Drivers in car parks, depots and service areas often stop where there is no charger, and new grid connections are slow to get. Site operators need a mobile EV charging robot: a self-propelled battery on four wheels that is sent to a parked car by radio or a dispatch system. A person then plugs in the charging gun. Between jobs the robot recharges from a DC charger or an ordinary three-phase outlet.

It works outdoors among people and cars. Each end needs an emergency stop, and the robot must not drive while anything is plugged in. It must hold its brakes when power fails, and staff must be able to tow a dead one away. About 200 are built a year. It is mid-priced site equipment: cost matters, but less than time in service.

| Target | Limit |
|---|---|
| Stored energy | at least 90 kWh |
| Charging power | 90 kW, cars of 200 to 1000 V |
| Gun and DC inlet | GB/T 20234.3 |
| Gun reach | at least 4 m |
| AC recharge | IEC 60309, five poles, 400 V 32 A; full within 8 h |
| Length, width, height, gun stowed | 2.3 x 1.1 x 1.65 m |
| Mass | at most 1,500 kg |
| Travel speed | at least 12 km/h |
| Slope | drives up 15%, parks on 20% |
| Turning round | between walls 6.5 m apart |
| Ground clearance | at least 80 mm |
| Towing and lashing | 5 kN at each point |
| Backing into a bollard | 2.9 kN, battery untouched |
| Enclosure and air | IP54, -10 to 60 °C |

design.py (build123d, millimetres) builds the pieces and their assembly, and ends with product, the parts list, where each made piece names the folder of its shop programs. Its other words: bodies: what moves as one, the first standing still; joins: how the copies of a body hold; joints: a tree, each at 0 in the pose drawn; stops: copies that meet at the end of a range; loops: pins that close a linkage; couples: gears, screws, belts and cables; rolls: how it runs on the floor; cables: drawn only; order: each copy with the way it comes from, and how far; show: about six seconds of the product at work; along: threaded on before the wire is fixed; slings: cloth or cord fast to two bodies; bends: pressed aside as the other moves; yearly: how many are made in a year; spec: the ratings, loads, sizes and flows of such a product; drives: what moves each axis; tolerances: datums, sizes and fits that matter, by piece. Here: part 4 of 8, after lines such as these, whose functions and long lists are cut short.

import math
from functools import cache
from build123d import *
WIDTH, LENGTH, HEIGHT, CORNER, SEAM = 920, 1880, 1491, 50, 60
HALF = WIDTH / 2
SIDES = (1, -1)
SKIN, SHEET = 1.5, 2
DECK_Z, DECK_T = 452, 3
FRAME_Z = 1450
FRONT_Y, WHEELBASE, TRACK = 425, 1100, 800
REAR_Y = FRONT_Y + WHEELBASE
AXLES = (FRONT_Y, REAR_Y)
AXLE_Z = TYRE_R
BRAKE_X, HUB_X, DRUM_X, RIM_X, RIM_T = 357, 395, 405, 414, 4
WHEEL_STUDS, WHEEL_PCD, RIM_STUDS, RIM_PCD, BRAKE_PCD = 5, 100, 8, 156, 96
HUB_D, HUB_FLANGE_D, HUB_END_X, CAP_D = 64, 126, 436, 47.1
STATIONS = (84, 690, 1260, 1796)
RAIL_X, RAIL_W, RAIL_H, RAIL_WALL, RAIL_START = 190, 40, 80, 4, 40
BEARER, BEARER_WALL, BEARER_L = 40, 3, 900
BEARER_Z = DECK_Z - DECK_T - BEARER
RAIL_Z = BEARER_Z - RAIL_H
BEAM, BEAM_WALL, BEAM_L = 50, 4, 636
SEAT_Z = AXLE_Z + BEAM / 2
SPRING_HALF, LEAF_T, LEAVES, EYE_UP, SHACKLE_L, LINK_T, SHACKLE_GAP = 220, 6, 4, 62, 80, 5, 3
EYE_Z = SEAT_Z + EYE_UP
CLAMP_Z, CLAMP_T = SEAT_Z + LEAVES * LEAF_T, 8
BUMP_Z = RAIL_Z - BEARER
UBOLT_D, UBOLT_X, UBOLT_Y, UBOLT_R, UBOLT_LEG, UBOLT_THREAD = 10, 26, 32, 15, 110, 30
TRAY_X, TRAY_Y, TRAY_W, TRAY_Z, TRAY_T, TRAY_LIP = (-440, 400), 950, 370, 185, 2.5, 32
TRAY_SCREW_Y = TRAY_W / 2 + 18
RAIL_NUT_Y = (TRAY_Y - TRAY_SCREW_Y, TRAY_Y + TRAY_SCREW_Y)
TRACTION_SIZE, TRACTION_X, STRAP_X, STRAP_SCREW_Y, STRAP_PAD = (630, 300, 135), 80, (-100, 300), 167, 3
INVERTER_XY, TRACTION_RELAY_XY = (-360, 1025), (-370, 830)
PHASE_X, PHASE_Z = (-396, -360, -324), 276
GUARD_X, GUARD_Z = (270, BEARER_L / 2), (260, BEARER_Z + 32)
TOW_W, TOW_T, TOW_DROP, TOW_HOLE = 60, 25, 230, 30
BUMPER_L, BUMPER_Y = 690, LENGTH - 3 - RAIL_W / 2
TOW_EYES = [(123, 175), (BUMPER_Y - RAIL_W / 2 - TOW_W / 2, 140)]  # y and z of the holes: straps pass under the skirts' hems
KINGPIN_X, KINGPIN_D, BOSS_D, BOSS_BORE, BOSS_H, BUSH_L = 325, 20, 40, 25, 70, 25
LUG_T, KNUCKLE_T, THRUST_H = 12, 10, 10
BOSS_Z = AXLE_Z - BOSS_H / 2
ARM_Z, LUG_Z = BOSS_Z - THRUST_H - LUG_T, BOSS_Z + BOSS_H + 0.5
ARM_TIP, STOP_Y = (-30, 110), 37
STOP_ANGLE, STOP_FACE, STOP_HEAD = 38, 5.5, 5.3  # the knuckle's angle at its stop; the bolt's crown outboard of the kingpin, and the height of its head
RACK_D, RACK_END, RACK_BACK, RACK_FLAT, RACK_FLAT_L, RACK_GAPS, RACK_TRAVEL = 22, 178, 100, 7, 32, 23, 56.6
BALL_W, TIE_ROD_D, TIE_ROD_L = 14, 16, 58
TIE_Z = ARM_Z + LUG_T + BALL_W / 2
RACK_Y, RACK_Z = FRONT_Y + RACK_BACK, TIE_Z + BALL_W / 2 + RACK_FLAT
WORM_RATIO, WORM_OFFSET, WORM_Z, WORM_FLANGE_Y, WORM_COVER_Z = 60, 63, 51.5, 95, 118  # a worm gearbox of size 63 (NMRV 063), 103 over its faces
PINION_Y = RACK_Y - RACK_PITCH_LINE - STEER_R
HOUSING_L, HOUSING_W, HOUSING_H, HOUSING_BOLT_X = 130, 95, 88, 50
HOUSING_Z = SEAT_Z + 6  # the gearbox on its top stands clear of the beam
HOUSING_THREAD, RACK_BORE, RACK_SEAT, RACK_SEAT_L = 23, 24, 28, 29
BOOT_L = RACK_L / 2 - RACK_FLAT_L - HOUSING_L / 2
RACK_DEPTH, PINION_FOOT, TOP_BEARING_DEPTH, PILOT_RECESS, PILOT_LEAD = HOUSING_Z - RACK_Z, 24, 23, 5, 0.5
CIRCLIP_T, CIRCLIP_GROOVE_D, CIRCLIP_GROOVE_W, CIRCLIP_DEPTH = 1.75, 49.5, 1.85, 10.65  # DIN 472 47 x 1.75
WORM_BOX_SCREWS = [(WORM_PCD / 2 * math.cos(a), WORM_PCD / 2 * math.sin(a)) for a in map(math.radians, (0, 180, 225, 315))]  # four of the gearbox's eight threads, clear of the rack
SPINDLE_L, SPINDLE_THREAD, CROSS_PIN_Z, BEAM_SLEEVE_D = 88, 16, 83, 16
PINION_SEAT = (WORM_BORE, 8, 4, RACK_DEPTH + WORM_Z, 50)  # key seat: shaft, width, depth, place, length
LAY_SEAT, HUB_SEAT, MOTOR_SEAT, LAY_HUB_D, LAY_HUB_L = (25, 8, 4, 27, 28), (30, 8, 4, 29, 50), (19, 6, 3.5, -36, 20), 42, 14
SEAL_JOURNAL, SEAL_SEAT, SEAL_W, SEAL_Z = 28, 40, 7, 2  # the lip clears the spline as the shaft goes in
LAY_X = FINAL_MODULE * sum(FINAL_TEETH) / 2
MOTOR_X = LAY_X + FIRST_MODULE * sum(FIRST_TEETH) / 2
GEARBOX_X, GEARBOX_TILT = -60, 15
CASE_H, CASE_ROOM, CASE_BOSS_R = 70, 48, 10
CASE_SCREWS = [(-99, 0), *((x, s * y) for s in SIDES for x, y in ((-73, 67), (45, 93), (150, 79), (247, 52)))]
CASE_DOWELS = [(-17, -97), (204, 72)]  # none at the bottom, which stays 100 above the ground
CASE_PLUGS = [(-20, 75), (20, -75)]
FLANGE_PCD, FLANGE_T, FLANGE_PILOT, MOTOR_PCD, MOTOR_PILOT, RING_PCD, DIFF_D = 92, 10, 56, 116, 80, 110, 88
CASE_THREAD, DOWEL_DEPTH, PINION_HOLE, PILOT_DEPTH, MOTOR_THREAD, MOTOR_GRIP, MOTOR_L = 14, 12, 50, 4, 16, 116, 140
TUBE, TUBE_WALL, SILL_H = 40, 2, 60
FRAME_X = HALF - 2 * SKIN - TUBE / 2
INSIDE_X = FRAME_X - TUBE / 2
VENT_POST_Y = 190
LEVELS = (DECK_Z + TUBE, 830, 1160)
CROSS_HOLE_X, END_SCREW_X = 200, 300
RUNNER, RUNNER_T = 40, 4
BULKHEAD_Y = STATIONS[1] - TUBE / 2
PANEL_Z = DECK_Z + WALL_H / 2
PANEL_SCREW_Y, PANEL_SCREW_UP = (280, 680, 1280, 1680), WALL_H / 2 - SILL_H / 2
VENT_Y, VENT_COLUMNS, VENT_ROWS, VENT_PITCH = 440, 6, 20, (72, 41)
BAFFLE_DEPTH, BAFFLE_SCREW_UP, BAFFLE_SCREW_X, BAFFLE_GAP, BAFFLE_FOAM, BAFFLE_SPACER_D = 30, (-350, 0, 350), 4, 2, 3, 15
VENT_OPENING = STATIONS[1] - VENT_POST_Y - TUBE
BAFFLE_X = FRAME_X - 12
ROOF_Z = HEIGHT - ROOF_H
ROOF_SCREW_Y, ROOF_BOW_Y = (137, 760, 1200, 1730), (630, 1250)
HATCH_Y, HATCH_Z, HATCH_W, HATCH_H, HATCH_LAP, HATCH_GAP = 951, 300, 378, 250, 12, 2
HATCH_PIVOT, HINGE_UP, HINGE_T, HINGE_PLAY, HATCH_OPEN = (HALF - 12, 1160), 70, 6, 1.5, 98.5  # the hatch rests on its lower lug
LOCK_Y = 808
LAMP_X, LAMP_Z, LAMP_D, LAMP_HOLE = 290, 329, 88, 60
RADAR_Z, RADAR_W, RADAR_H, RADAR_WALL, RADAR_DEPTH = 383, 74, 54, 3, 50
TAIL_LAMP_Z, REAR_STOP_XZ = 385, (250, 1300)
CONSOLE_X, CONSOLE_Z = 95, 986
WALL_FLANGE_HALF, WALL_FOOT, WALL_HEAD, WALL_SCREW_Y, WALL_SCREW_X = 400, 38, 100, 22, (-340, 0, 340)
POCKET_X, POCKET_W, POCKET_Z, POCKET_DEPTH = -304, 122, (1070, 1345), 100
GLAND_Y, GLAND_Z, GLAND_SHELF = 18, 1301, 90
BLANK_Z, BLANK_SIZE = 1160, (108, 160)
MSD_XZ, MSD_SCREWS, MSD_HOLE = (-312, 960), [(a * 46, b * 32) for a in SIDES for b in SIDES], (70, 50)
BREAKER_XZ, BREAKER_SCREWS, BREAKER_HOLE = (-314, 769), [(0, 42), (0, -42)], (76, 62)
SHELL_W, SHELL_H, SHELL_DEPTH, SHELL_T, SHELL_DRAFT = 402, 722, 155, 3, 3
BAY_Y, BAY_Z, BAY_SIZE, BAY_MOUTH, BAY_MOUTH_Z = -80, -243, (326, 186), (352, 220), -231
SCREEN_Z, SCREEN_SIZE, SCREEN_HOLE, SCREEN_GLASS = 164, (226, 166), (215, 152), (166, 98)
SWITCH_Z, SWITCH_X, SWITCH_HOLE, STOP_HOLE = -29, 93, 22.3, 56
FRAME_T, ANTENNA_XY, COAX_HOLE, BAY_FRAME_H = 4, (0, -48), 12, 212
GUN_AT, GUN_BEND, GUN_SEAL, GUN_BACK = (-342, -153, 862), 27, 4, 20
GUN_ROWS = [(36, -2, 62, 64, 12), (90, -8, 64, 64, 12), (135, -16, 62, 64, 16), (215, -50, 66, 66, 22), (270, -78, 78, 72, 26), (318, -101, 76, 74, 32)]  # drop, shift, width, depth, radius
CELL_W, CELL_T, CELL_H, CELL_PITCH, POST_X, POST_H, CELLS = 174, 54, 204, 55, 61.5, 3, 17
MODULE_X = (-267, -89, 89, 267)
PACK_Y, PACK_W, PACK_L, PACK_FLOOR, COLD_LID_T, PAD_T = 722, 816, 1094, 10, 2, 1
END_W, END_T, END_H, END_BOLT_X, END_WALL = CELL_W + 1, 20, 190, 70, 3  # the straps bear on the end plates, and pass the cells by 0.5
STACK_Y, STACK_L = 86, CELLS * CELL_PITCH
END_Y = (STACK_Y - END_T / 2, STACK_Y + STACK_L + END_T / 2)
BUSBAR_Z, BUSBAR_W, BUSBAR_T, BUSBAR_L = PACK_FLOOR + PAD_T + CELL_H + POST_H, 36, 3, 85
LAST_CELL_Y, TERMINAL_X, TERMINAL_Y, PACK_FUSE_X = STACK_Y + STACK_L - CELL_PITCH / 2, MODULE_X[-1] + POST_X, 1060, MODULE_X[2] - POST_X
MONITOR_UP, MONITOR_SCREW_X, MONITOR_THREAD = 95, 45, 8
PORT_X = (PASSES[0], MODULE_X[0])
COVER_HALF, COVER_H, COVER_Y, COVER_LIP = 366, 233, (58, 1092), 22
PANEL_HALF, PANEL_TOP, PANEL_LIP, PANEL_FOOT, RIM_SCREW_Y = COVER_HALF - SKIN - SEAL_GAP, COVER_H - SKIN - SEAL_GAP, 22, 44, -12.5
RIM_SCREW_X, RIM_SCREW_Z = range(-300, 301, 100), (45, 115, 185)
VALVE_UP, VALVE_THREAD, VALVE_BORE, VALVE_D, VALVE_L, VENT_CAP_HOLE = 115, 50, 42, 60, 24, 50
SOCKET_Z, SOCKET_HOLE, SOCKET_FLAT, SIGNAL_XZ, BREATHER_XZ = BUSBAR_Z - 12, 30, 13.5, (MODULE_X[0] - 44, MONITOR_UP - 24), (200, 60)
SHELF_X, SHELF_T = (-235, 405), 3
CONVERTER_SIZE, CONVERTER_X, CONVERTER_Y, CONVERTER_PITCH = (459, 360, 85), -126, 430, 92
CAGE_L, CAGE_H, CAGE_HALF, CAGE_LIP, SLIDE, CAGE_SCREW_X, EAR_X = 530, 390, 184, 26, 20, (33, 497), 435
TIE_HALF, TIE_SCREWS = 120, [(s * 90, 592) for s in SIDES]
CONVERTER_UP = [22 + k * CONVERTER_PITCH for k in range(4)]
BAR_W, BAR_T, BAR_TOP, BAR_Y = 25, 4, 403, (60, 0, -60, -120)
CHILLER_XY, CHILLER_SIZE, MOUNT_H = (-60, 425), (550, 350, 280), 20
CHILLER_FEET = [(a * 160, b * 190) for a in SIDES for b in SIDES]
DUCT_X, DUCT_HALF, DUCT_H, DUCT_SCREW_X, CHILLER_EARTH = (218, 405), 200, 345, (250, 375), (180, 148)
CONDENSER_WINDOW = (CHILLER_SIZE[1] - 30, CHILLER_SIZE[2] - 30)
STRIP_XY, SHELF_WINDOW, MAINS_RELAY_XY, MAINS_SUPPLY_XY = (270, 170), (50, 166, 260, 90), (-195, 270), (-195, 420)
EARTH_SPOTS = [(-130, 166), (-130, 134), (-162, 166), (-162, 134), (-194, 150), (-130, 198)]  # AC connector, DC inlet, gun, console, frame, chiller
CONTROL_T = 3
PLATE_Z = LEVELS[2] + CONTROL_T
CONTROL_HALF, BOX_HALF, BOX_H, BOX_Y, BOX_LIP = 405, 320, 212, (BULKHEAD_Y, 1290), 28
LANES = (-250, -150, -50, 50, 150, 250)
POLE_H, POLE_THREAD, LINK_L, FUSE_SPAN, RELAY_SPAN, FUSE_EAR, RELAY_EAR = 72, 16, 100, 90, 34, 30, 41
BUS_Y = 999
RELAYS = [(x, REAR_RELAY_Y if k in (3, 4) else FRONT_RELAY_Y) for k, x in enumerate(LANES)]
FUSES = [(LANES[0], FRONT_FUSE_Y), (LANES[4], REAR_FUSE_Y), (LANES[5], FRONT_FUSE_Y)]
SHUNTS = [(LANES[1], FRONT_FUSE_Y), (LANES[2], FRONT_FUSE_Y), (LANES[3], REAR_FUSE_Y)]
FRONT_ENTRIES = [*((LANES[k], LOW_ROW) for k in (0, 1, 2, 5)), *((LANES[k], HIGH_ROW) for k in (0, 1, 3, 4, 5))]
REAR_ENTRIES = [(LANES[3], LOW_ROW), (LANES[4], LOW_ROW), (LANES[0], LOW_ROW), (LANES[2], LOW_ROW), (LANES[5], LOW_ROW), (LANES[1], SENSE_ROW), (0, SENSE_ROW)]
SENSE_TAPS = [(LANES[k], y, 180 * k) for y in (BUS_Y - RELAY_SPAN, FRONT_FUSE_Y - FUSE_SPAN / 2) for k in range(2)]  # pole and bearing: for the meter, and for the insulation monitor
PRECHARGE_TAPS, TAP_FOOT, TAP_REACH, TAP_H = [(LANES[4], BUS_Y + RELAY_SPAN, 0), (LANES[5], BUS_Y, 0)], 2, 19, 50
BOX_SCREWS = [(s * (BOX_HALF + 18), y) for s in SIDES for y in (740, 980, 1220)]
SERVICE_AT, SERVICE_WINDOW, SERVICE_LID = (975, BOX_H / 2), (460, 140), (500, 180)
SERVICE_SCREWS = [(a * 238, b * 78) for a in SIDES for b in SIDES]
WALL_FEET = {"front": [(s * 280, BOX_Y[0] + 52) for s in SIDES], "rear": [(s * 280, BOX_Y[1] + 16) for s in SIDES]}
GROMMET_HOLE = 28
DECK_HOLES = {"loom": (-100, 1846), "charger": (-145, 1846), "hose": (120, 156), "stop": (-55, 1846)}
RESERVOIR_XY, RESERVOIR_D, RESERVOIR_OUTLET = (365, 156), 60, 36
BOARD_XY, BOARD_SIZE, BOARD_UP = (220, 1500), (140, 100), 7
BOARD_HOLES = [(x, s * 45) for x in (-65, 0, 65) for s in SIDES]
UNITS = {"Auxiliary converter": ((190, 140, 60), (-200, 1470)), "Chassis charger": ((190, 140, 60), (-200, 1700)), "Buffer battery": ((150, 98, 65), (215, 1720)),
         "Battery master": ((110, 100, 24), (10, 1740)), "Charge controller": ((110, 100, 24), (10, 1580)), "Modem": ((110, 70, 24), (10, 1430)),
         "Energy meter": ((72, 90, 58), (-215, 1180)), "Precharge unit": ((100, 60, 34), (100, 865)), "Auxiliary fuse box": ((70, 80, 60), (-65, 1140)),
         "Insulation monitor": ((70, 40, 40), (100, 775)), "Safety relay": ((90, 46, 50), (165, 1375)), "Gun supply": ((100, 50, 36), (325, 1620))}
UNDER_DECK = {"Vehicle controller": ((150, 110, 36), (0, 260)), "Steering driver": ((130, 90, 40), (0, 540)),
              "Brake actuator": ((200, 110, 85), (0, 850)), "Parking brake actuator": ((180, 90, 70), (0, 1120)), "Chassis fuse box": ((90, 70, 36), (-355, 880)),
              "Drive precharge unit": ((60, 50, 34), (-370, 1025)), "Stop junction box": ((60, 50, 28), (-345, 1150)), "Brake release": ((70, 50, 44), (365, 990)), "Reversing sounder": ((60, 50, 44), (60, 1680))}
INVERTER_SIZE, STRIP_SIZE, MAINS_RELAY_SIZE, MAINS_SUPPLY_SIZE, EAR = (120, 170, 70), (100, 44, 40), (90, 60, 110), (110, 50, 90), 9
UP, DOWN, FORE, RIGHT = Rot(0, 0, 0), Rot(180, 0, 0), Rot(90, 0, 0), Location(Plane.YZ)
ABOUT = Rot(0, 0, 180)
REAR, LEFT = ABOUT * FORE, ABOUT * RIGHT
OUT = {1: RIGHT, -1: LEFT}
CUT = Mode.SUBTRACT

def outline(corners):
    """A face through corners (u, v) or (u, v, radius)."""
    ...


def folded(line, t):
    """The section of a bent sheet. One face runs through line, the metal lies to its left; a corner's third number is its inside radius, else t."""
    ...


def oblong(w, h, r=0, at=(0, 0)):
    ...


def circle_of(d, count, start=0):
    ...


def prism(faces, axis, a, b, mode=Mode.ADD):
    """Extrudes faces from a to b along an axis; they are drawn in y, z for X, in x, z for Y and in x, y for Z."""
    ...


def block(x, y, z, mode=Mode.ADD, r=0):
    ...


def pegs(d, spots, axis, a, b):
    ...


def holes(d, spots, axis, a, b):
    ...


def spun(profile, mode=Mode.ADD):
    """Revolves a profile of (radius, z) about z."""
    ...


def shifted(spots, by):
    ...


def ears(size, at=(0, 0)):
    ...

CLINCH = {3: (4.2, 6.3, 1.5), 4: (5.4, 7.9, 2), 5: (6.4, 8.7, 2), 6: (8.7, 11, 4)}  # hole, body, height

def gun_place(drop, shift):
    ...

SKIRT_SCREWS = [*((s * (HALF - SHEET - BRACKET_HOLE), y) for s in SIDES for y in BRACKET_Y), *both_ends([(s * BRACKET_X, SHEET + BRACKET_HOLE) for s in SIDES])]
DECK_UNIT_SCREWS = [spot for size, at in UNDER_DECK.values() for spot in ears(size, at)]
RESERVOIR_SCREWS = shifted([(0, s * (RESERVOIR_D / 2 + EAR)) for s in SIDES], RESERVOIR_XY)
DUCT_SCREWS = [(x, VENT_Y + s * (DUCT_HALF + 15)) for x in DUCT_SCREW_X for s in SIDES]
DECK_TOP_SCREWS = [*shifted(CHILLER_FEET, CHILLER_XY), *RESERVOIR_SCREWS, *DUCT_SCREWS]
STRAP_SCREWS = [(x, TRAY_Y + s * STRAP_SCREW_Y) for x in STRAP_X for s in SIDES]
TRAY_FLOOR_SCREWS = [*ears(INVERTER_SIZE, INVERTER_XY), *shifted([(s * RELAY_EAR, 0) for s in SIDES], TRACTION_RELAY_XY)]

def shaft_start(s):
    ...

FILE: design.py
# ---------------------------------------------------------------- converters, chiller and switchgear

CAGE_FEET = [(CONVERTER_X + x, CONVERTER_Y + s * (CAGE_HALF + 16)) for x in CAGE_SCREW_X for s in SIDES]
UNIT_FEET = [*ears(STRIP_SIZE, STRIP_XY), *(foot for size, at in ((MAINS_RELAY_SIZE, MAINS_RELAY_XY), (MAINS_SUPPLY_SIZE, MAINS_SUPPLY_XY)) for foot in shifted([spot[::-1] for spot in ears(size)], at))]
SHELF_NUTS = [*CAGE_FEET, *UNIT_FEET]


def make_shelf():
    (left, right), back, bend = SHELF_X, BULKHEAD_Y - SKIN, 2 * SHELF_T
    x, y, w, h = SHELF_WINDOW
    with BuildPart() as shelf:
        prism(folded([(back, -36), (back, SHELF_T), (STATIONS[0] - TUBE / 2, SHELF_T)], SHELF_T), "X", left + bend, right - bend)
        prism(folded([(right, -30), (right, SHELF_T), (left, SHELF_T), (left, -30)], SHELF_T), "Y", STATIONS[0] + TUBE / 2 + 4, back - bend)
        prism(oblong(w, h, 20, (x, y)), "Z", 0, SHELF_T, CUT)
        holes(CLINCH[5][0], SHELF_NUTS, "Z", 0, SHELF_T)
        holes(6, EARTH_SPOTS, "Z", 0, SHELF_T)
        holes(6.6, [(s * CROSS_HOLE_X, STATIONS[0]) for s in SIDES], "Z", 0, SHELF_T)
        holes(6.6, [(s * CROSS_HOLE_X / 2, -TUBE / 2) for s in SIDES], "Y", back - SHELF_T, back)
    return shelf.part


def make_cage():
    """One of two like halves, which are welded along the top. It runs on to the filter, so the modules draw outside air only."""
    w = CAGE_HALF + SHEET
    with BuildPart() as cage:
        prism(folded([(w + CAGE_LIP, SHEET), (w, SHEET), (w, CAGE_H), (0, CAGE_H)], SHEET), "X", -CAGE_L / 2, CAGE_L / 2)
        holes(6.6, [(x - CAGE_L / 2, CAGE_HALF + 16) for x in CAGE_SCREW_X], "Z", 0, SHEET)
        holes(6.6, [(s * (EAR_X - CAGE_L / 2), z + 40) for s in SIDES for z in CONVERTER_UP], "Y", 0, w)
        holes(CLINCH[5][0], shifted(TIE_SCREWS, (-CONVERTER_X - CAGE_L / 2, -CONVERTER_Y)), "Z", CAGE_H - SHEET, CAGE_H)
    return cage.part


def make_cage_tie():
    """Holds the cage's top to the cross rail against braking; z = 0 on the cage."""
    back, rail = BULKHEAD_Y - SKIN, LEVELS[2] - TUBE / 2 - LEVELS[1] - SHELF_T - CAGE_H
    with BuildPart() as tie:
        prism(folded([(back, rail - 16), (back, SHELF_T), (TIE_SCREWS[0][1] - 16, SHELF_T)], SHELF_T), "X", -TIE_HALF, TIE_HALF)
        holes(6.6, TIE_SCREWS, "Z", 0, SHELF_T)
        holes(6.6, [(s * CROSS_HOLE_X / 2, rail) for s in SIDES], "Y", back - SHELF_T, back)
    return tie.part


def make_chiller_duct():
    """Leads outside air to the condenser from all of the filter that lies under the shelf: 48 louvres, 0.035 m2, which take 52 Pa at 830 m3/h."""
    w = DUCT_HALF
    with BuildPart() as duct:
        prism(folded([(w + CAGE_LIP, SKIN), (w, SKIN), (w, DUCT_H), (-w, DUCT_H), (-w, SKIN), (-w - CAGE_LIP, SKIN)], SKIN), "X", DUCT_X[0] + SKIN, DUCT_X[1])
        holes(7, shifted(DUCT_SCREWS, (0, -VENT_Y)), "Z", 0, SKIN)
    return duct.part


def make_duct_end():
    """Shuts the duct round the condenser, so that no warm air is drawn back."""
    with BuildPart() as plate:
        block((-DUCT_HALF, DUCT_HALF), (0, DUCT_H), (0, SKIN), r=2 * SKIN)
        prism(oblong(*CONDENSER_WINDOW, 10, (CHILLER_XY[1] - VENT_Y, MOUNT_H + CHILLER_SIZE[2] / 2)), "Z", 0, SKIN, CUT)
    return plate.part


def make_slide():
    with BuildPart() as slide:
        prism(folded([(SLIDE + 4, 0), (0, 0), (0, -SLIDE + 2)], SHEET), "X", -220, 220)
    return slide.part


def power_module(posts):
    l, w, h = CONVERTER_SIZE
    block((0, l), (-w / 2, w / 2), (0, h))
    fans = [(y, h / 2) for y in (-100, 0, 100)]
    holes(76, fans, "X", l - 6, l)
    pegs(30, fans, "X", l - 6, l - 1)
    prism([oblong(12, 64, 3, (s * 165, h / 2)) for s in SIDES], "X", l, l + 26)
    prism([oblong(14, 44, 3, (s * 165, h / 2)) for s in SIDES], "X", l, l + 16, CUT)
    prism([oblong(5, 56, at=(y, h / 2)) for y in range(96, 170, 10)], "X", 0, 6, CUT)
    pegs(20, [(EAR_X, 40)], "Y", -CAGE_HALF, CAGE_HALF)
    for s in SIDES:
        holes(5, [(EAR_X, 40)], "Y", s * CAGE_HALF, s * (CAGE_HALF - 14))
    pegs(22, [(y, 40) for y in posts], "X", -12, 0)
    holes(6, [(y, 40) for y in posts], "X", -12, 0)
    block((-8, 0), (-172, -148), (25, 55))


def make_converter():
    with BuildPart() as module:
        power_module(BAR_Y)
    return module.part


def make_rectifier():
    with BuildPart() as module:
        power_module(BAR_Y[2:])
    return module.part


def rack_bar(levels):
    block((-BAR_W / 2, BAR_W / 2), (levels[0] + 25, BAR_TOP + 13), (0, BAR_T), r=3)
    holes(7.5, [(0, z + 40) for z in levels], "Z", 0, BAR_T)
    holes(9, [(0, BAR_TOP)], "Z", 0, BAR_T)


def make_input_bar():
    with BuildPart() as bar:
        rack_bar(CONVERTER_UP)
    return bar.part


def make_output_bar():
    with BuildPart() as bar:
        rack_bar(CONVERTER_UP[1:])
    return bar.part


def make_chiller():
    """Condenser and fan at the right, compressor, pump, heater and tank inside, the manifolds at the left."""
    l, w, h = CHILLER_SIZE
    ports = [x - CHILLER_XY[0] for x in PORT_X]
    with BuildPart() as chiller:
        block((-l / 2, l / 2), (-w / 2 - 28, w / 2 + 28), (0, 3))
        block((-l / 2, l / 2), (-w / 2, w / 2), (3, h))
        block((-l / 2, l / 2 - 50), (4 - w / 2, w / 2 - 4), (6, h - 4), CUT)
        prism([oblong(w - 40, 5, at=(0, z)) for z in range(30, h - 20, 12)], "X", l / 2 - 50, l / 2, CUT)
        add(Solid.revolve(outline([(0, 6), (62, 6), (62, 230, 40), (0, 230)]).moved(Plane.XZ.location), 360, Axis.Z).moved(Pos(90, -70, 0)))
        pegs(80, [(90, 44)], "X", -150, -10)
        block((-130, 20), (-150, -20), (6, 200), r=12)
        block((-250, -160), (-140, 40), (6, 96), r=8)
        block((-l / 2, ports[1] + 22), (w / 2 - 60, w / 2 - 4), (6, h - 4))
        pegs(14, [(x, LEVELS[0] + RUNNER_T + PACK_FLOOR + 20 - DECK_Z - MOUNT_H) for x in ports], "Y", w / 2, w / 2 + 16)
        pegs(14, [(x, 100) for x in ports], "Z", h, h + 16)
        block((-20, 60), (-w / 2 - 14, -w / 2), (200, 250))
        pegs(6, [CHILLER_EARTH], "Y", -w / 2 - 12, -w / 2)
        holes(7, CHILLER_FEET, "Z", 0, 3)
    return chiller.part


def make_rubber_mount():
    with BuildPart() as mount:
        spun([(0, -10), (3, -10), (3, 0), (12.5, 0), (12.5, MOUNT_H), (3, MOUNT_H), (3, MOUNT_H + 12), (0, MOUNT_H + 12)])
    return mount.part


SWITCH_SCREWS = [*((x + s * RELAY_EAR, y) for x, y in RELAYS for s in SIDES), *((x + s * FUSE_EAR, y) for x, y in FUSES + SHUNTS for s in SIDES)]
UNIT_SCREWS = [spot for size, at in UNITS.values() for spot in ears(size, at)]
CONTROL_NUTS = [*SWITCH_SCREWS, *UNIT_SCREWS, *BOX_SCREWS, *WALL_FEET["front"], *WALL_FEET["rear"]]


def make_control_plate():
    with BuildPart() as plate:
        prism(folded([(-CONTROL_HALF, 26), (-CONTROL_HALF, 0, 4), (CONTROL_HALF, 0, 4), (CONTROL_HALF, 26)], CONTROL_T), "Y", BULKHEAD_Y + 1, STATIONS[-1] + TUBE / 2)
        holes(CLINCH[5][0], CONTROL_NUTS, "Z", 0, CONTROL_T)
        holes(6.6, [(s * CROSS_HOLE_X, y) for s in SIDES for y in STATIONS[1::2]], "Z", 0, CONTROL_T)
        holes(4.2, shifted(BOARD_HOLES, BOARD_XY), "Z", 0, CONTROL_T)
    return plate.part


def box_wall(foot, entries, feet):
    prism(folded([(0, BOX_H - 2 * SHEET - 0.5), (0, 0), (foot, 0)], SHEET), "X", SHEET + 0.5 - BOX_HALF, BOX_HALF - SHEET - 0.5)
    holes(GROMMET_HOLE, shifted(entries, (0, -PLATE_Z)), "Y", 0, SHEET)
    holes(5.5, feet, "Z", 0, SHEET)


def make_box_front():
    with BuildPart() as wall:
        box_wall(64, FRONT_ENTRIES, shifted(WALL_FEET["front"], (0, -BOX_Y[0])))
        holes(12, [(s * CROSS_HOLE_X, STATIONS[1] - BOX_Y[0]) for s in SIDES], "Z", 0, SHEET)
    return wall.part


def make_box_back():
    with BuildPart() as wall:
        box_wall(BOX_LIP, REAR_ENTRIES, shifted(WALL_FEET["rear"], (0, -BOX_Y[1])))
    return wall.part


def make_box_cover():
    w = BOX_HALF
    with BuildPart() as cover:
        prism(folded([(w + BOX_LIP, SHEET), (w, SHEET), (w, BOX_H), (-w, BOX_H), (-w, SHEET), (-w - BOX_LIP, SHEET)], SHEET), "Y", BOX_Y[0] + 0.5, BOX_Y[1] + SHEET)
        holes(6.6, BOX_SCREWS, "Z", 0, SHEET)
        prism(oblong(*SERVICE_WINDOW, 20, SERVICE_AT), "X", -w, SHEET - w, CUT)
        holes(CLINCH[5][0], shifted(SERVICE_SCREWS, SERVICE_AT), "X", -w, SHEET - w)
    return cover.part


def make_service_lid():
    """The fuses are changed through it, with only the left side panel off."""
    with BuildPart() as lid:
        with BuildSketch():
            RectangleRounded(*SERVICE_LID, 6)
        extrude(amount=SHEET)
        with Locations(*SERVICE_SCREWS):
            Hole(5.5 / 2)
    return lid.part


def terminals(span):
    spots = [(0, s * span / 2) for s in SIDES]
    pegs(22, spots, "Z", POLE_H - 12, POLE_H)
    holes(8, spots, "Z", POLE_H - POLE_THREAD, POLE_H)


def make_contactor():
    with BuildPart() as contactor:
        prism(oblong(2 * RELAY_EAR + 14, 22, 7), "Z", 0, 5)
        spun([(0, 0), (32, 0), (32, POLE_H - 8, 4), (0, POLE_H - 8)])
        terminals(RELAY_SPAN)
        block((-22, 22), (-1.5, 1.5), (POLE_H - 8, POLE_H + 14))
        holes(6.2, [(s * RELAY_EAR, 0) for s in SIDES], "Z", 0, 5)
    return contactor.part


def fuse_base():
    prism(oblong(2 * FUSE_EAR + 14, 22, 7), "Z", 0, 5)
    block((-20, 20), (-FUSE_SPAN / 2 - 14, FUSE_SPAN / 2 + 14), (0, 30), r=4)
    prism([oblong(28, 26, 4, (0, s * FUSE_SPAN / 2)) for s in SIDES], "Z", 30, POLE_H - 4)
    block((-12, 12), (-FUSE_SPAN / 2, FUSE_SPAN / 2), (POLE_H - 9, POLE_H - 5))
    terminals(FUSE_SPAN)
    holes(6.2, [(s * FUSE_EAR, 0) for s in SIDES], "Z", 0, 5)


def make_fuse():
    with BuildPart() as fuse:
        fuse_base()
        pegs(38, [(0, POLE_H - 10)], "Y", -26, 26)
    return fuse.part


def make_shunt():
    with BuildPart() as shunt:
        fuse_base()
    return shunt.part


def make_link_bar():
    with BuildPart() as bar:
        with BuildSketch():
            RectangleRounded(LINK_L + BAR_W, BAR_W, 3)
        extrude(amount=BAR_T)
        with GridLocations(LINK_L, 0, 2, 1):
            Hole(9 / 2)
    return bar.part


def make_fused_tap():
    """Its foot lies under a pole's screw, so no thin lead is unfused."""
    with BuildPart() as tap:
        block((-9, TAP_REACH), (-9, 9), (0, TAP_FOOT), r=3)
        block((TAP_REACH - 8, TAP_REACH + 8), (-9, 9), (0, TAP_H), r=3)
        holes(8.5, [(0, 0)], "Z", 0, TAP_FOOT)
    return tap.part


def make_unit(size, fins=False, hole=5.5):
    """A cased unit with two ears and a socket in front and behind."""
    l, w, h = size
    with BuildPart() as unit:
        prism(oblong(l + 4 * EAR, min(w, 60), 4), "Z", 0, 3)
        block((-l / 2, l / 2), (-w / 2, w / 2), (0, h), r=4)
        if fins:
            prism([oblong(6, w, at=(x, 0)) for x in range(14 - l // 2, l // 2 - 10, 10)], "Z", h - 12, h, CUT)
        block((-24, 24), (-w / 2 - 8, w / 2 + 8), (h / 2 - 7, h / 2 + 7))
        holes(hole, ears(size), "Z", 0, 3)
    return unit.part


def make_inverter():
    """The terminal block on top takes the battery's two leads and the motor's three."""
    h = INVERTER_SIZE[2]
    with BuildPart() as inverter:
        add(make_unit(INVERTER_SIZE, True, 6.6))
        block((-48, 48), (-60, 60), (h - 12, h + 42), r=6)
    return inverter.part


def make_bought_board(size):
    """An open board on its foot rail, with its chips and a row of sockets along the front and the rear."""
    l, w, h = size
    with BuildPart() as board:
        prism(oblong(l + 4 * EAR, 24, 4), "Z", 0, 3)
        block((5 - l / 2, l / 2 - 5), (-12, 12), (3, 8))
        block((-l / 2, l / 2), (-w / 2, w / 2), (8, 9.6), r=2)
        prism([oblong(16, 16), oblong(10, 7, at=(-30, 8)), oblong(10, 7, at=(28, -6))], "Z", 9.6, 11.5)
        pegs(10, [(x, 0) for x in (-46, 44)], "Z", 9.6, h - 2)
        prism([oblong(26, 12, at=(x, s * (w / 2 - 6))) for x in (-34, 0, 34) for s in SIDES], "Z", 9.6, h)
        holes(5.5, ears(size), "Z", 0, 3)
    return board.part


def make_brake_actuator():
    size = l, w, h = UNDER_DECK["Brake actuator"][0]
    with BuildPart() as actuator:
        prism(oblong(l + 4 * EAR, 60, 4), "Z", 0, 3)
        block((-l / 2, 40 - l / 2), (-w / 2, w / 2), (0, h), r=4)
        pegs(60, [(-24, 45)], "X", -l / 2, 30)
        pegs(38, [(30, 45)], "X", -l / 2, l / 2)
        block((10, 70), (12, 50), (3, 30), r=6)
        holes(6.6, ears(size), "Z", 0, 3)
    return actuator.part


def make_parking_actuator():
    """A spring stack in the barrel pulls the cables; a motor winds it back, and a magnet holds it there while it has current."""
    size = l, w, h = UNDER_DECK["Parking brake actuator"][0]
    with BuildPart() as actuator:
        prism(oblong(l + 4 * EAR, 60, 4), "Z", 0, 3)
        block((-l / 2, l / 2), (-w / 2, w / 2), (0, h / 2 + 7), r=4)
        pegs(52, [(-16, h - 26)], "X", -l / 2, l / 2)
        pegs(34, [(26, h - 24)], "X", -l / 2, 10)
        block((-24, 24), (-w / 2 - 8, w / 2 + 8), (h / 2 - 7, h / 2 + 7))
        holes(6.6, ears(size), "Z", 0, 3)
    return actuator.part


def make_release_knob():
    """Behind the hatch; it winds the parking brake's spring back when the robot is dead."""
    with BuildPart() as knob:
        spun([(0, 0), (10, 0), (10, 12), (25, 12, 2), (25, 26, 4), (0, 26)])
        holes(14, circle_of(54, 5), "Z", 12, 26)
    return knob.part


def make_reservoir():
    r = RESERVOIR_D / 2
    with BuildPart() as reservoir:
        prism(oblong(24, RESERVOIR_D + 4 * EAR, 4), "Z", 0, 3)
        spun([(0, 0), (20, 0), (20, 20), (r, 28), (r, 88, 6), (18, 90), (18, 94), (22, 94), (22, 108, 2), (0, 108)])
        pegs(7, [(0, RESERVOIR_OUTLET)], "X", -r - 12, 0)
        holes(6.6, shifted(RESERVOIR_SCREWS, [-v for v in RESERVOIR_XY]), "Z", 0, 3)
    return reservoir.part


def make_interlock_board():
    with BuildPart() as board:
        with BuildSketch():
            Rectangle(*BOARD_SIZE)
        extrude(amount=1.6)
        with Locations(*BOARD_HOLES):
            Hole(3.2 / 2)
    return board.part


# ---------------------------------------------------------------- where each copy stands

def on(frame, spots, z=0, way=UP):
    return [frame * Pos(u, v, z) * way for u, v in spots]


def each(frames, *places):
    return [frame * place for frame in frames for place in places]


def facing(spots, y, way):
    return [Pos(x, y, z) * way for x, z in spots]


def turn(angle):
    return Rot(0, 0, angle)


def wheels(x, axles=AXLES):
    return [Pos(s * x, y, AXLE_Z) * OUT[s] for y in axles for s in SIDES]


def front(x):
    return wheels(x, AXLES[:1])


def rear(x):
    return wheels(x, AXLES[1:])


def kingpins(z):
    return [Pos(s * KINGPIN_X, FRONT_Y, z) for s in SIDES]


def links(y, z, gap=0):
    """A plate on each side of both chassis rails."""
    return [Pos(s * RAIL_X + x, y, z) * RIGHT for s in SIDES for x in (-RAIL_W / 2 - gap - LINK_T, RAIL_W / 2 + gap)]


FLOOR = Pos(0, 0, 0)
ENDS = (FLOOR, Pos(0, LENGTH, 0) * ABOUT)
SEATS = [Pos(s * RAIL_X, y, SEAT_Z) for y in AXLES for s in SIDES]
# Side, place, gap, and the way the head faces: inward at the rear springs' fixed eyes, where the motor passes 7.5 from it
SPRING_PINS = [(s, y - SPRING_HALF, EYE_Z, 0, head) for y, head in zip(AXLES, SIDES) for s in SIDES]
SHACKLE_PINS = [(s, y + SPRING_HALF, EYE_Z + dz, SHACKLE_GAP, 1) for dz in (0, SHACKLE_L) for y in AXLES for s in SIDES]
PIN_HALF = RAIL_W / 2 + LINK_T
TRAY_FLOOR = TRAY_Z + TRAY_T
ARM_BALLS = [Pos(s * (KINGPIN_X + ARM_TIP[0]), FRONT_Y + ARM_TIP[1], TIE_Z) for s in SIDES]
RACK_BALLS = [Pos(s * RACK_END, RACK_Y, TIE_Z) for s in SIDES]
TIE_RUN, TIE_SKEW = KINGPIN_X + ARM_TIP[0] - RACK_END, ARM_TIP[1] - RACK_BACK
TIE_SPAN = math.hypot(TIE_RUN, TIE_SKEW)
TIES = [ball * turn(math.degrees(math.atan2(TIE_SKEW, s * TIE_RUN))) for s, ball in zip(SIDES, RACK_BALLS)]
TIE_START = (TIE_SPAN - TIE_ROD_L) / 2
WORM_BOX = Pos(0, PINION_Y, HOUSING_Z)
PINION = Pos(0, PINION_Y, RACK_Z) * turn(90)
WORM = WORM_BOX * Pos(WORM_OFFSET, 0, WORM_Z) * REAR
GEARBOX = Pos(GEARBOX_X, REAR_Y, AXLE_Z) * RIGHT * turn(180 - GEARBOX_TILT)

LAYSHAFT, MOTOR = GEARBOX * Pos(LAY_X, 0, 0), GEARBOX * Pos(MOTOR_X, 0, CASE_H)
FLANGES = [GEARBOX * way * Pos(0, 0, CASE_H) for way in (UP, DOWN)]
DIFF_BEARINGS = [GEARBOX * Pos(0, 0, z) for z in (CASE_ROOM, -CASE_ROOM - 17)]
LAY_BEARINGS = [LAYSHAFT * Pos(0, 0, z) for z in (CASE_ROOM, -CASE_ROOM - 14)]
PANELS = [Pos(HALF, 0, PANEL_Z) * RIGHT, Pos(-HALF, 0, PANEL_Z) * RIGHT * DOWN]
PANEL_SCREWS = [(y, s * PANEL_SCREW_UP) for y in PANEL_SCREW_Y for s in SIDES]
BAFFLES = [Pos(s * BAFFLE_X, VENT_Y, PANEL_Z) * OUT[s] for s in SIDES]
POST_NUTS = [Pos(s * (FRAME_X + BAFFLE_SCREW_X), VENT_Y + b * VENT_OPENING / 2, PANEL_Z + z) * way for s in SIDES for b, way in ((1, FORE), (-1, REAR)) for z in BAFFLE_SCREW_UP]
ROOF_SCREWS = [(s * FRAME_X, y) for s in SIDES for y in ROOF_SCREW_Y]
ROOF_CORNERS = [Pos(a * (HALF - CORNER), LENGTH / 2 + b * (LENGTH / 2 - CORNER), ROOF_Z) * turn(90 * k) for k, (a, b) in enumerate(((1, 1), (-1, 1), (-1, -1), (1, -1)))]
PACKS = [Pos(0, PACK_Y, z + RUNNER_T) for z in LEVELS[:2]]
MODULES = [pack * Pos(x, 0, 0) for pack in PACKS for x in MODULE_X]
CELL_Y = [STACK_Y + (k + 0.5) * CELL_PITCH for k in range(CELLS)]
PACK_BACKS = each(PACKS, Pos(0, COVER_Y[1], 0))
SOCKETS = each(PACK_BACKS, *(Pos(s * TERMINAL_X, 0, SOCKET_Z) * REAR for s in (-1, 1)))
RIM_SEATS = each(PACK_BACKS, *(Pos(x, RIM_SCREW_Y, PACK_FLOOR + PANEL_TOP) for x in RIM_SCREW_X), *(Pos(s * PANEL_HALF, RIM_SCREW_Y, PACK_FLOOR + z) * OUT[s] for s in SIDES for z in RIM_SCREW_Z))
VALVES = each(PACK_BACKS, Pos(0, 0, PACK_FLOOR + VALVE_UP) * REAR)
MONITORS = each(MODULES, Pos(0, END_Y[1] + END_T / 2, PACK_FLOOR + MONITOR_UP) * REAR)

# Each busbar with the two cells that it joins, counted through one pack: the current winds along each module and back through the next
BUSBARS = [(Pos(x + POST_X * (-1) ** (m + k + 1), CELL_Y[k] + CELL_PITCH / 2, BUSBAR_Z) * turn(90), m * CELLS + k, m * CELLS + k + 1) for m, x in enumerate(MODULE_X) for k in range(CELLS - 1)]
BUSBARS += [(Pos((MODULE_X[m] + MODULE_X[m + 1]) / 2, CELL_Y[k], BUSBAR_Z), m * CELLS + k, (m + 1) * CELLS + k) for m, k in ((0, 0), (2, 0))]
TERMINALS = (-TERMINAL_X, -PACK_FUSE_X, PACK_FUSE_X, TERMINAL_X)  # the outer two lead to the sockets, the inner two to the pack's fuse

SHELF_Z = LEVELS[1] + SHELF_T
CAGE = Pos(CONVERTER_X, CONVERTER_Y, SHELF_Z)
BARS = [CAGE * Pos(-12, y, 0) * LEFT for y in BAR_Y]
CHILLER = Pos(*CHILLER_XY, DECK_Z + MOUNT_H)
CONTROL = Pos(0, 0, PLATE_Z)
TRACTION_RELAY = Pos(*TRACTION_RELAY_XY, TRAY_FLOOR)
TRACTION_POLES = [TRACTION_RELAY * Pos(0, s * RELAY_SPAN / 2, POLE_H) * turn(a) for s, a in ((1, 90), (-1, 0))]
SERVICE = CONTROL * Pos(-BOX_HALF, *SERVICE_AT) * LEFT
LINK_BARS = [*((x, y - FUSE_SPAN / 2 - LINK_L / 2 if y > BUS_Y else y + FUSE_SPAN / 2 + LINK_L / 2, 90) for x, y in FUSES + SHUNTS), *(((LANES[k] + LANES[k + 1]) / 2, BUS_Y, 0) for k in (2, 4))]
BOX_LUGS = [*((x, y + math.copysign(FUSE_SPAN / 2, y - BUS_Y), 0, math.copysign(90, y - BUS_Y)) for x, y in FUSES + SHUNTS),
            *((LANES[k], BUS_Y, 0, 90) for k in (0, 1)), *((LANES[k], BUS_Y, BAR_T, -90) for k in (3, 4))]
BOX_POLES = [(x, y + s * span / 2) for spots, span in ((RELAYS, RELAY_SPAN), (FUSES + SHUNTS, FUSE_SPAN)) for x, y in spots for s in SIDES]
LUG_SEATS = {(x, y): up + 3 for x, y, up, _ in BOX_LUGS}
TAPS = {(x, y): CONTROL * Pos(x, y, POLE_H + LUG_SEATS.get((x, y), BAR_T)) * turn(a) for x, y, a in SENSE_TAPS + PRECHARGE_TAPS}
CONSOLE = Pos(CONSOLE_X, 0, CONSOLE_Z)
FASCIA = CONSOLE * Pos(0, -SHELL_DEPTH - SKIN, 0) * FORE
BAY = CONSOLE * Pos(0, BAY_Y - SHEET, BAY_Z) * FORE
SCREEN, POWER, STOP, KEY = on(FASCIA, [(0, SCREEN_Z), (-SWITCH_X, SWITCH_Z), (0, SWITCH_Z), (SWITCH_X, SWITCH_Z)])
ANTENNA = CONSOLE * Pos(*ANTENNA_XY, -SHELL_H / 2 - (SHELL_DEPTH + ANTENNA_XY[1]) * math.tan(math.radians(SHELL_DRAFT))) * Rot(180 - SHELL_DRAFT, 0, 0)
MSD, BREAKER = facing([MSD_XZ, BREAKER_XZ], 0, FORE)
BLANK = Pos(POCKET_X, POCKET_DEPTH, BLANK_Z) * FORE
GLAND = Pos(POCKET_X, GLAND_Y, GLAND_Z) * FORE
GUN_HEAD = Pos(GUN_AT) * gun_place(*GUN_ROWS[-1][:2]) * DOWN
LAMPS = facing([(s * LAMP_X, LAMP_Z) for s in SIDES], 0, FORE)
TAIL_LAMPS = facing([(s * LAMP_X, TAIL_LAMP_Z) for s in SIDES], LENGTH, REAR)
RADARS = each(ENDS, Pos(0, SHEET, RADAR_Z))
STOPS = [STOP, *facing([REAR_STOP_XZ], LENGTH, REAR)]
HINGES = [Pos(*HATCH_PIVOT, HATCH_Z + s * HINGE_UP) for s in SIDES]
LOCK = Pos(HALF + HATCH_GAP + SHEET, LOCK_Y, HATCH_Z) * RIGHT
BEHIND = Pos(0, 0, -SKIN) * DOWN

# The cross rails that carry rivet nuts: on top for shelf, control plate and console wall, in front for the bulkhead
TOP_NUT_RAILS = [(STATIONS[0], LEVELS[1]), *((y, LEVELS[2]) for y in STATIONS[1::2]), (STATIONS[0], FRAME_Z)]
FRONT_NUT_RAILS = [(STATIONS[1], z) for z in (*LEVELS, FRAME_Z)]

# Earth straps, each between a stud on a cover and a stud on a post: right and left panel, console wall, end wall, roof
PANEL_EARTH_Y, PANEL_EARTH_Z, WALL_EARTH_X, ROOF_EARTH_X = 137, 640, -300, 330
COVER_STUDS = [*(Pos(s * (HALF - SKIN), PANEL_EARTH_Y, PANEL_EARTH_Z) * OUT[-s] for s in SIDES), *each(ENDS, Pos(WALL_EARTH_X, WALL_SCREW_Y, DECK_Z + SKIN)), Pos(ROOF_EARTH_X, PANEL_EARTH_Y, HEIGHT - SKIN) * DOWN]
POST_STUDS = [*(Pos(s * INSIDE_X, STATIONS[0], PANEL_EARTH_Z - 60) * OUT[-s] for s in SIDES), *each(ENDS, Pos(8 - FRAME_X, STATIONS[0] - TUBE / 2, 540) * FORE), Pos(INSIDE_X, STATIONS[0], 1340) * LEFT]
SHELF_POST_STUD, PLATE_STUD = Pos(-INSIDE_X, STATIONS[0], 880) * RIGHT, BAY * Pos(0, 32, -SHEET) * DOWN
WELD_STUDS = [*POST_STUDS, SHELF_POST_STUD, *COVER_STUDS, PLATE_STUD]

AT = {
    "Deck": [Pos(0, 0, DECK_Z - DECK_T)],
    "Deck nut": [*on(FLOOR, SKIRT_SCREWS + DECK_UNIT_SCREWS, DECK_Z), *on(FLOOR, DECK_TOP_SCREWS, DECK_Z - DECK_T, DOWN)],
    "Bearer": [Pos(0, y, BEARER_Z + BEARER / 2) for y in STATIONS],
    "Chassis rail": [Pos(s * RAIL_X, 0, RAIL_Z + RAIL_H / 2) for s in SIDES],
    "Tow eye": [Pos(s * (RAIL_X + (RAIL_W + TOW_T) / 2), y, z) * RIGHT for y, z in TOW_EYES for s in SIDES],
    "Bumper beam": [Pos(0, BUMPER_Y, RAIL_Z - RAIL_H / 2)],
    "Splash guard": [Pos(x, y, 0) * FORE for y in (STATIONS[1] + BEARER / 2 + SHEET, STATIONS[2] - BEARER / 2) for x in (GUARD_X[0], -GUARD_X[1])],
    "Rail nut": on(FLOOR, [(s * RAIL_X, y) for s in SIDES for y in RAIL_NUT_Y], RAIL_Z, DOWN),
    "Spring hanger": [place for y in AXLES for place in links(y - SPRING_HALF, EYE_Z)],
    "Shackle": [place for y in AXLES for place in links(y + SPRING_HALF, EYE_Z + SHACKLE_L / 2, SHACKLE_GAP)],
    "Shackle bush": each(SEATS, Pos(-RAIL_W / 2, SPRING_HALF, EYE_UP + SHACKLE_L) * RIGHT),
    "Leaf spring": SEATS,
    "Spring bolt": [Pos(s * (RAIL_X + head * PIN_HALF), y, z) * OUT[s * head] for s, y, z, _, head in SPRING_PINS],
    "Shackle bolt": [Pos(s * (RAIL_X + PIN_HALF + gap), y, z) * OUT[s] for s, y, z, gap, _ in SHACKLE_PINS],
    "Spring nut": [Pos(s * (RAIL_X - head * (PIN_HALF + gap)), y, z) * OUT[-s * head] for s, y, z, gap, head in SPRING_PINS + SHACKLE_PINS],
    "Spring plate": each(SEATS, Pos(0, 0, CLAMP_Z - SEAT_Z)),
    "U-bolt": each(SEATS, *(Pos(s * UBOLT_X, 0, 0.03 - BEAM - UBOLT_D / 2) for s in SIDES)),
    "U-bolt nut": each(SEATS, *(Pos(a * UBOLT_X, b * UBOLT_Y, CLAMP_Z + CLAMP_T - SEAT_Z) for a in SIDES for b in SIDES)),
    "Bump block": each(SEATS, Pos(0, 0, BUMP_Z + BEARER / 2 - SEAT_Z)),
    "Block nut": each(SEATS, Pos(0, 0, BUMP_Z - SEAT_Z) * DOWN),
    "Bump stop": each(SEATS, Pos(0, 0, BUMP_Z - SEAT_Z) * DOWN),
    "Battery tray": [Pos(0, TRAY_Y, TRAY_Z)],
    "Tray nut": on(FLOOR, TRAY_FLOOR_SCREWS, TRAY_Z, DOWN),
    "Tray screw, thread lock": on(Pos(0, TRAY_Y, RAIL_Z - TRAY_T), [(a * RAIL_X, b * TRAY_SCREW_Y) for a in SIDES for b in SIDES], way=DOWN),
    "Traction battery": [Pos(TRACTION_X, TRAY_Y, TRAY_FLOOR)],
    "Battery strap": [Pos(x, TRAY_Y, TRAY_FLOOR) for x in STRAP_X],
    "Strap pad": [Pos(x, TRAY_Y, TRAY_FLOOR + TRACTION_SIZE[2]) for x in STRAP_X],
    "Strap nut": on(FLOOR, STRAP_SCREWS, TRAY_FLOOR + SHEET),
    "Strap screw, thread lock": on(FLOOR, STRAP_SCREWS, TRAY_Z, DOWN),
    "Tray grommet": facing([(x, PHASE_Z) for x in PHASE_X], TRAY_Y + TRAY_W / 2, FORE),
    "Motor inverter": [Pos(*INVERTER_XY, TRAY_FLOOR)],
    "Traction contactor": [TRACTION_RELAY],
    "Traction lug": TRACTION_POLES,
    "Traction pole screw, thread lock": on(TRACTION_RELAY, [(0, s * RELAY_SPAN / 2) for s in SIDES], POLE_H + 3),
    "Terminal boot": TRACTION_POLES,
    "Tray floor screw, thread lock": [Pos(*spot, TRAY_FLOOR + t) for spot, t in zip(TRAY_FLOOR_SCREWS, (3, 3, 5, 5))],
    **{name: [Pos(*at, DECK_Z - DECK_T) * DOWN] for name, (_, at) in UNDER_DECK.items()},
    "Deck unit screw, thread lock": on(FLOOR, DECK_UNIT_SCREWS, DECK_Z - DECK_T - 3, DOWN),
    "Release knob": [Pos(*UNDER_DECK["Brake release"][1], DECK_Z - DECK_T - UNDER_DECK["Brake release"][0][2]) * DOWN],
    "Deck grommet": on(FLOOR, [DECK_HOLES[name] for name in ("charger", "hose", "stop")], DECK_Z - DECK_T),
    "Loom grommet": on(FLOOR, [DECK_HOLES["loom"]], DECK_Z - DECK_T),

    "Tyre": wheels(TRACK / 2),
    "Inner rim half": wheels(RIM_X),
    "Outer rim half": wheels(RIM_X),
    "Rim nut": [place for wheel in wheels(RIM_X + RIM_T) for place in on(wheel, circle_of(RIM_PCD, RIM_STUDS, 10))],
    "Wheel stud": [place for wheel in wheels(HUB_X) for place in on(wheel, circle_of(WHEEL_PCD, WHEEL_STUDS))],
    "Wheel nut": [place for wheel in wheels(RIM_X + RIM_T) for place in on(wheel, circle_of(WHEEL_PCD, WHEEL_STUDS))],
    "Brake drum": wheels(DRUM_X),
    "Drum brake": wheels(BRAKE_X),
    "Brake screw, thread lock": [place for wheel in wheels(BRAKE_X + 3) for place in on(wheel, circle_of(BRAKE_PCD, 4, 45))],
    "Hub cap": wheels(HUB_END_X),
    "Front hub": front(HUB_X),
    "Hub seal": front(HUB_X - 22),
    "Inner hub cone": front(HUB_X - 14),
    "Inner hub cup": front(HUB_X - 14),
    "Outer hub cone": front(HUB_X + 17),
    "Outer hub cup": front(HUB_X + 17),
    "Spindle washer": front(HUB_X + 32),
    "Spindle nut": front(HUB_X + 35),
    "Spindle pin": each(front(BRAKE_X), Pos(-13, 0, CROSS_PIN_Z) * RIGHT),

    "Front beam": [Pos(0, FRONT_Y, AXLE_Z)],
    "Beam sleeve": facing([(s * HOUSING_BOLT_X, AXLE_Z) for s in SIDES], FRONT_Y + BEAM / 2, FORE),
    "Stop block": [pin * Rot(0, a, 0) for pin, a in zip(kingpins(AXLE_Z), (0, 180))],
    "Kingpin boss": kingpins(BOSS_Z),
    "Kingpin bush": each(kingpins(BOSS_Z), UP, Pos(0, 0, BOSS_H - BUSH_L)),
    "Thrust race": kingpins(BOSS_Z - 3),
    "Thrust bearing": kingpins(BOSS_Z - THRUST_H),
    "Kingpin": kingpins(ARM_Z + LUG_T),
    "Kingpin nut": each(kingpins(ARM_Z), DOWN),
    "Grease nipple": kingpins(LUG_Z + LUG_T + 1),
    "Knuckle plate": front(BRAKE_X),
    "Knuckle lug": [pin * way for pin, way in zip(kingpins(LUG_Z), (UP, ABOUT))],
    "Steering arm": [pin * Rot(0, a, 0) for pin, a in zip(kingpins(ARM_Z + LUG_T / 2), (0, 180))],
    "Spindle": front(BRAKE_X),
    "Stop bolt": [Pos(s * (KINGPIN_X + STOP_FACE + STOP_HEAD), FRONT_Y + STOP_Y, AXLE_Z) * OUT[-s] for s in SIDES],
    "Stop bolt nut": [Pos(s * (BRAKE_X - KNUCKLE_T), FRONT_Y + STOP_Y, AXLE_Z) * OUT[-s] for s in SIDES],
    "Rack housing": [WORM_BOX],
    "Housing bolt, thread lock": facing([(s * HOUSING_BOLT_X, AXLE_Z) for s in SIDES], FRONT_Y - BEAM / 2, FORE),
    "Rack bush": [Pos(s * (HOUSING_L / 2 - RACK_SEAT_L), RACK_Y, RACK_Z) * OUT[s] for s in SIDES],
    "Rack boot": [Pos(s * HOUSING_L / 2, RACK_Y, RACK_Z) * OUT[s] for s in SIDES],
    "Large boot clip": [Pos(s * (HOUSING_L / 2 + 1), RACK_Y, RACK_Z) * OUT[s] for s in SIDES],
    "Small boot clip": [Pos(s * (HOUSING_L / 2 + BOOT_L - 7), RACK_Y, RACK_Z) * OUT[s] for s in SIDES],
    "Rack": [Pos(0, RACK_Y, RACK_Z)],
    "Steering pinion": [PINION],
    "Pinion key": [PINION * Pos(8.5, 0, PINION_SEAT[3])],
    "Pinion foot bearing inner": [PINION * Pos(0, 0, -PINION_FOOT)],
    "Pinion foot bearing outer": [PINION * Pos(0, 0, -PINION_FOOT)],
    "Pinion top bearing inner": [WORM_BOX * Pos(0, 0, -TOP_BEARING_DEPTH)],
    "Pinion top bearing outer": [WORM_BOX * Pos(0, 0, -TOP_BEARING_DEPTH)],
    "Pinion circlip": [WORM_BOX * Pos(0, 0, -CIRCLIP_DEPTH)],
    "Bore cap": [WORM_BOX * Pos(0, 0, -HOUSING_H), MOTOR * Pos(0, 0, MOTOR_L) * DOWN],
    "Worm gear case": [WORM_BOX],
    "Worm wheel": [WORM_BOX * turn(90)],
    "Worm": [WORM],
    "Worm case screw, thread lock": on(WORM_BOX, WORM_BOX_SCREWS, -HOUSING_H, DOWN),
    "Steering motor stator": [WORM * Pos(0, 0, WORM_FLANGE_Y)],
    "Steering motor rotor": [WORM * Pos(0, 0, WORM_FLANGE_Y)],
    "Steering motor screw, thread lock": on(WORM, circle_of(70, 4, 45), WORM_FLANGE_Y + 6),
    "Sensor magnet": [WORM_BOX * Pos(0, 0, WORM_COVER_Z - 2)],
    "Steering angle encoder": [WORM_BOX * Pos(0, 0, WORM_COVER_Z)],
    "Encoder screw": on(WORM_BOX, [(-27, 0), (27, 0)], WORM_COVER_Z + 4),
    "Tie rod": each(TIES, Pos(TIE_START, 0, 0) * RIGHT),
    "Rod end": each(TIES, UP, Pos(TIE_SPAN, 0, 0) * ABOUT),
    "Rod end ball": [ball for pair in zip(RACK_BALLS, ARM_BALLS) for ball in pair],
    "Tie rod nut": each(TIES, Pos(TIE_START, 0, 0) * LEFT, Pos(TIE_START + TIE_ROD_L, 0, 0) * RIGHT),
    "Rack screw, thread lock": each(RACK_BALLS, Pos(0, 0, -BALL_W / 2) * DOWN),
    "Arm screw": each(ARM_BALLS, Pos(0, 0, BALL_W / 2)),
    "Arm nut": each(ARM_BALLS, Pos(0, 0, -BALL_W / 2 - LUG_T) * DOWN),

    "Right gear case": [GEARBOX],
    "Left gear case": [GEARBOX],
    "Case dowel": on(GEARBOX, CASE_DOWELS, -10),
    "Case screw, thread lock": on(GEARBOX, CASE_SCREWS, -CASE_H, DOWN),
    "Drain plug": on(GEARBOX, CASE_PLUGS[:1], -CASE_H, DOWN),
    "Breather": on(GEARBOX, CASE_PLUGS[1:], -CASE_H, DOWN),
    "Drive motor stator": [MOTOR],
    "Drive motor rotor": [MOTOR],
    "Motor screw, thread lock": on(MOTOR, circle_of(MOTOR_PCD, 4, 45), MOTOR_GRIP),
    "Motor key": [MOTOR * Pos(MOTOR_SEAT[0] / 2 - MOTOR_SEAT[2], 0, MOTOR_SEAT[3])],
    "Motor pinion": [MOTOR * Pos(0, 0, -47)],
    "Pinion washer": [MOTOR * Pos(0, 0, -47) * DOWN],
    "Pinion screw, thread lock": [MOTOR * Pos(0, 0, -49) * DOWN],
    "Layshaft": [LAYSHAFT],
    "Lay gear": [LAYSHAFT * Pos(0, 0, 24)],
    "Lay key": [LAYSHAFT * Pos(8.5, 0, LAY_SEAT[3])],
    "Lay spacer": [LAYSHAFT * Pos(0, 0, 44)],
    "Lay bearing inner": LAY_BEARINGS,
    "Lay bearing outer": LAY_BEARINGS,
    "Final gear": [GEARBOX * Pos(0, 0, -46)],
    "Final gear screw, thread lock": on(GEARBOX, circle_of(RING_PCD, 6), -11),
    "Differential cage": [GEARBOX],
    "Side gear": [Pos(s * shaft_start(s), REAR_Y, AXLE_Z) * OUT[s] for s in SIDES],
    "Differential bearing inner": DIFF_BEARINGS,
    "Differential bearing outer": DIFF_BEARINGS,
    "Axle flange": FLANGES,
    "Axle seal": each(FLANGES, Pos(0, 0, SEAL_Z)),
    "Flange screw, thread lock": [place for flange in FLANGES for place in on(flange, circle_of(FLANGE_PCD, 6), FLANGE_T)],
    "Right axle tube": rear(RAIL_X)[:1],
    "Left axle tube": rear(RAIL_X)[1:],
    "Bearing housing": rear(BRAKE_X),
    "Right half-shaft": rear(BRAKE_X)[:1],
    "Left half-shaft": rear(BRAKE_X)[1:],
    "Wheel bearing inner": rear(BRAKE_X - 19),
    "Wheel bearing outer": rear(BRAKE_X - 19),
    "Hub key": each(rear(BRAKE_X), Pos(11, 0, HUB_SEAT[3])),
    "Rear hub": rear(HUB_X),
    "Hub washer": rear(HUB_X + 20),
    "Hub nut": rear(HUB_X + 26),

    "Sill": [Pos(s * FRAME_X, 0, DECK_Z + SILL_H / 2) for s in SIDES],
    "Top rail": [Pos(s * FRAME_X, 0, FRAME_Z - SILL_H / 2) for s in SIDES],
    "Post": [Pos(s * FRAME_X, y, PANEL_Z) * turn(90 - 90 * s) for s in SIDES for y in (*STATIONS, VENT_POST_Y)],
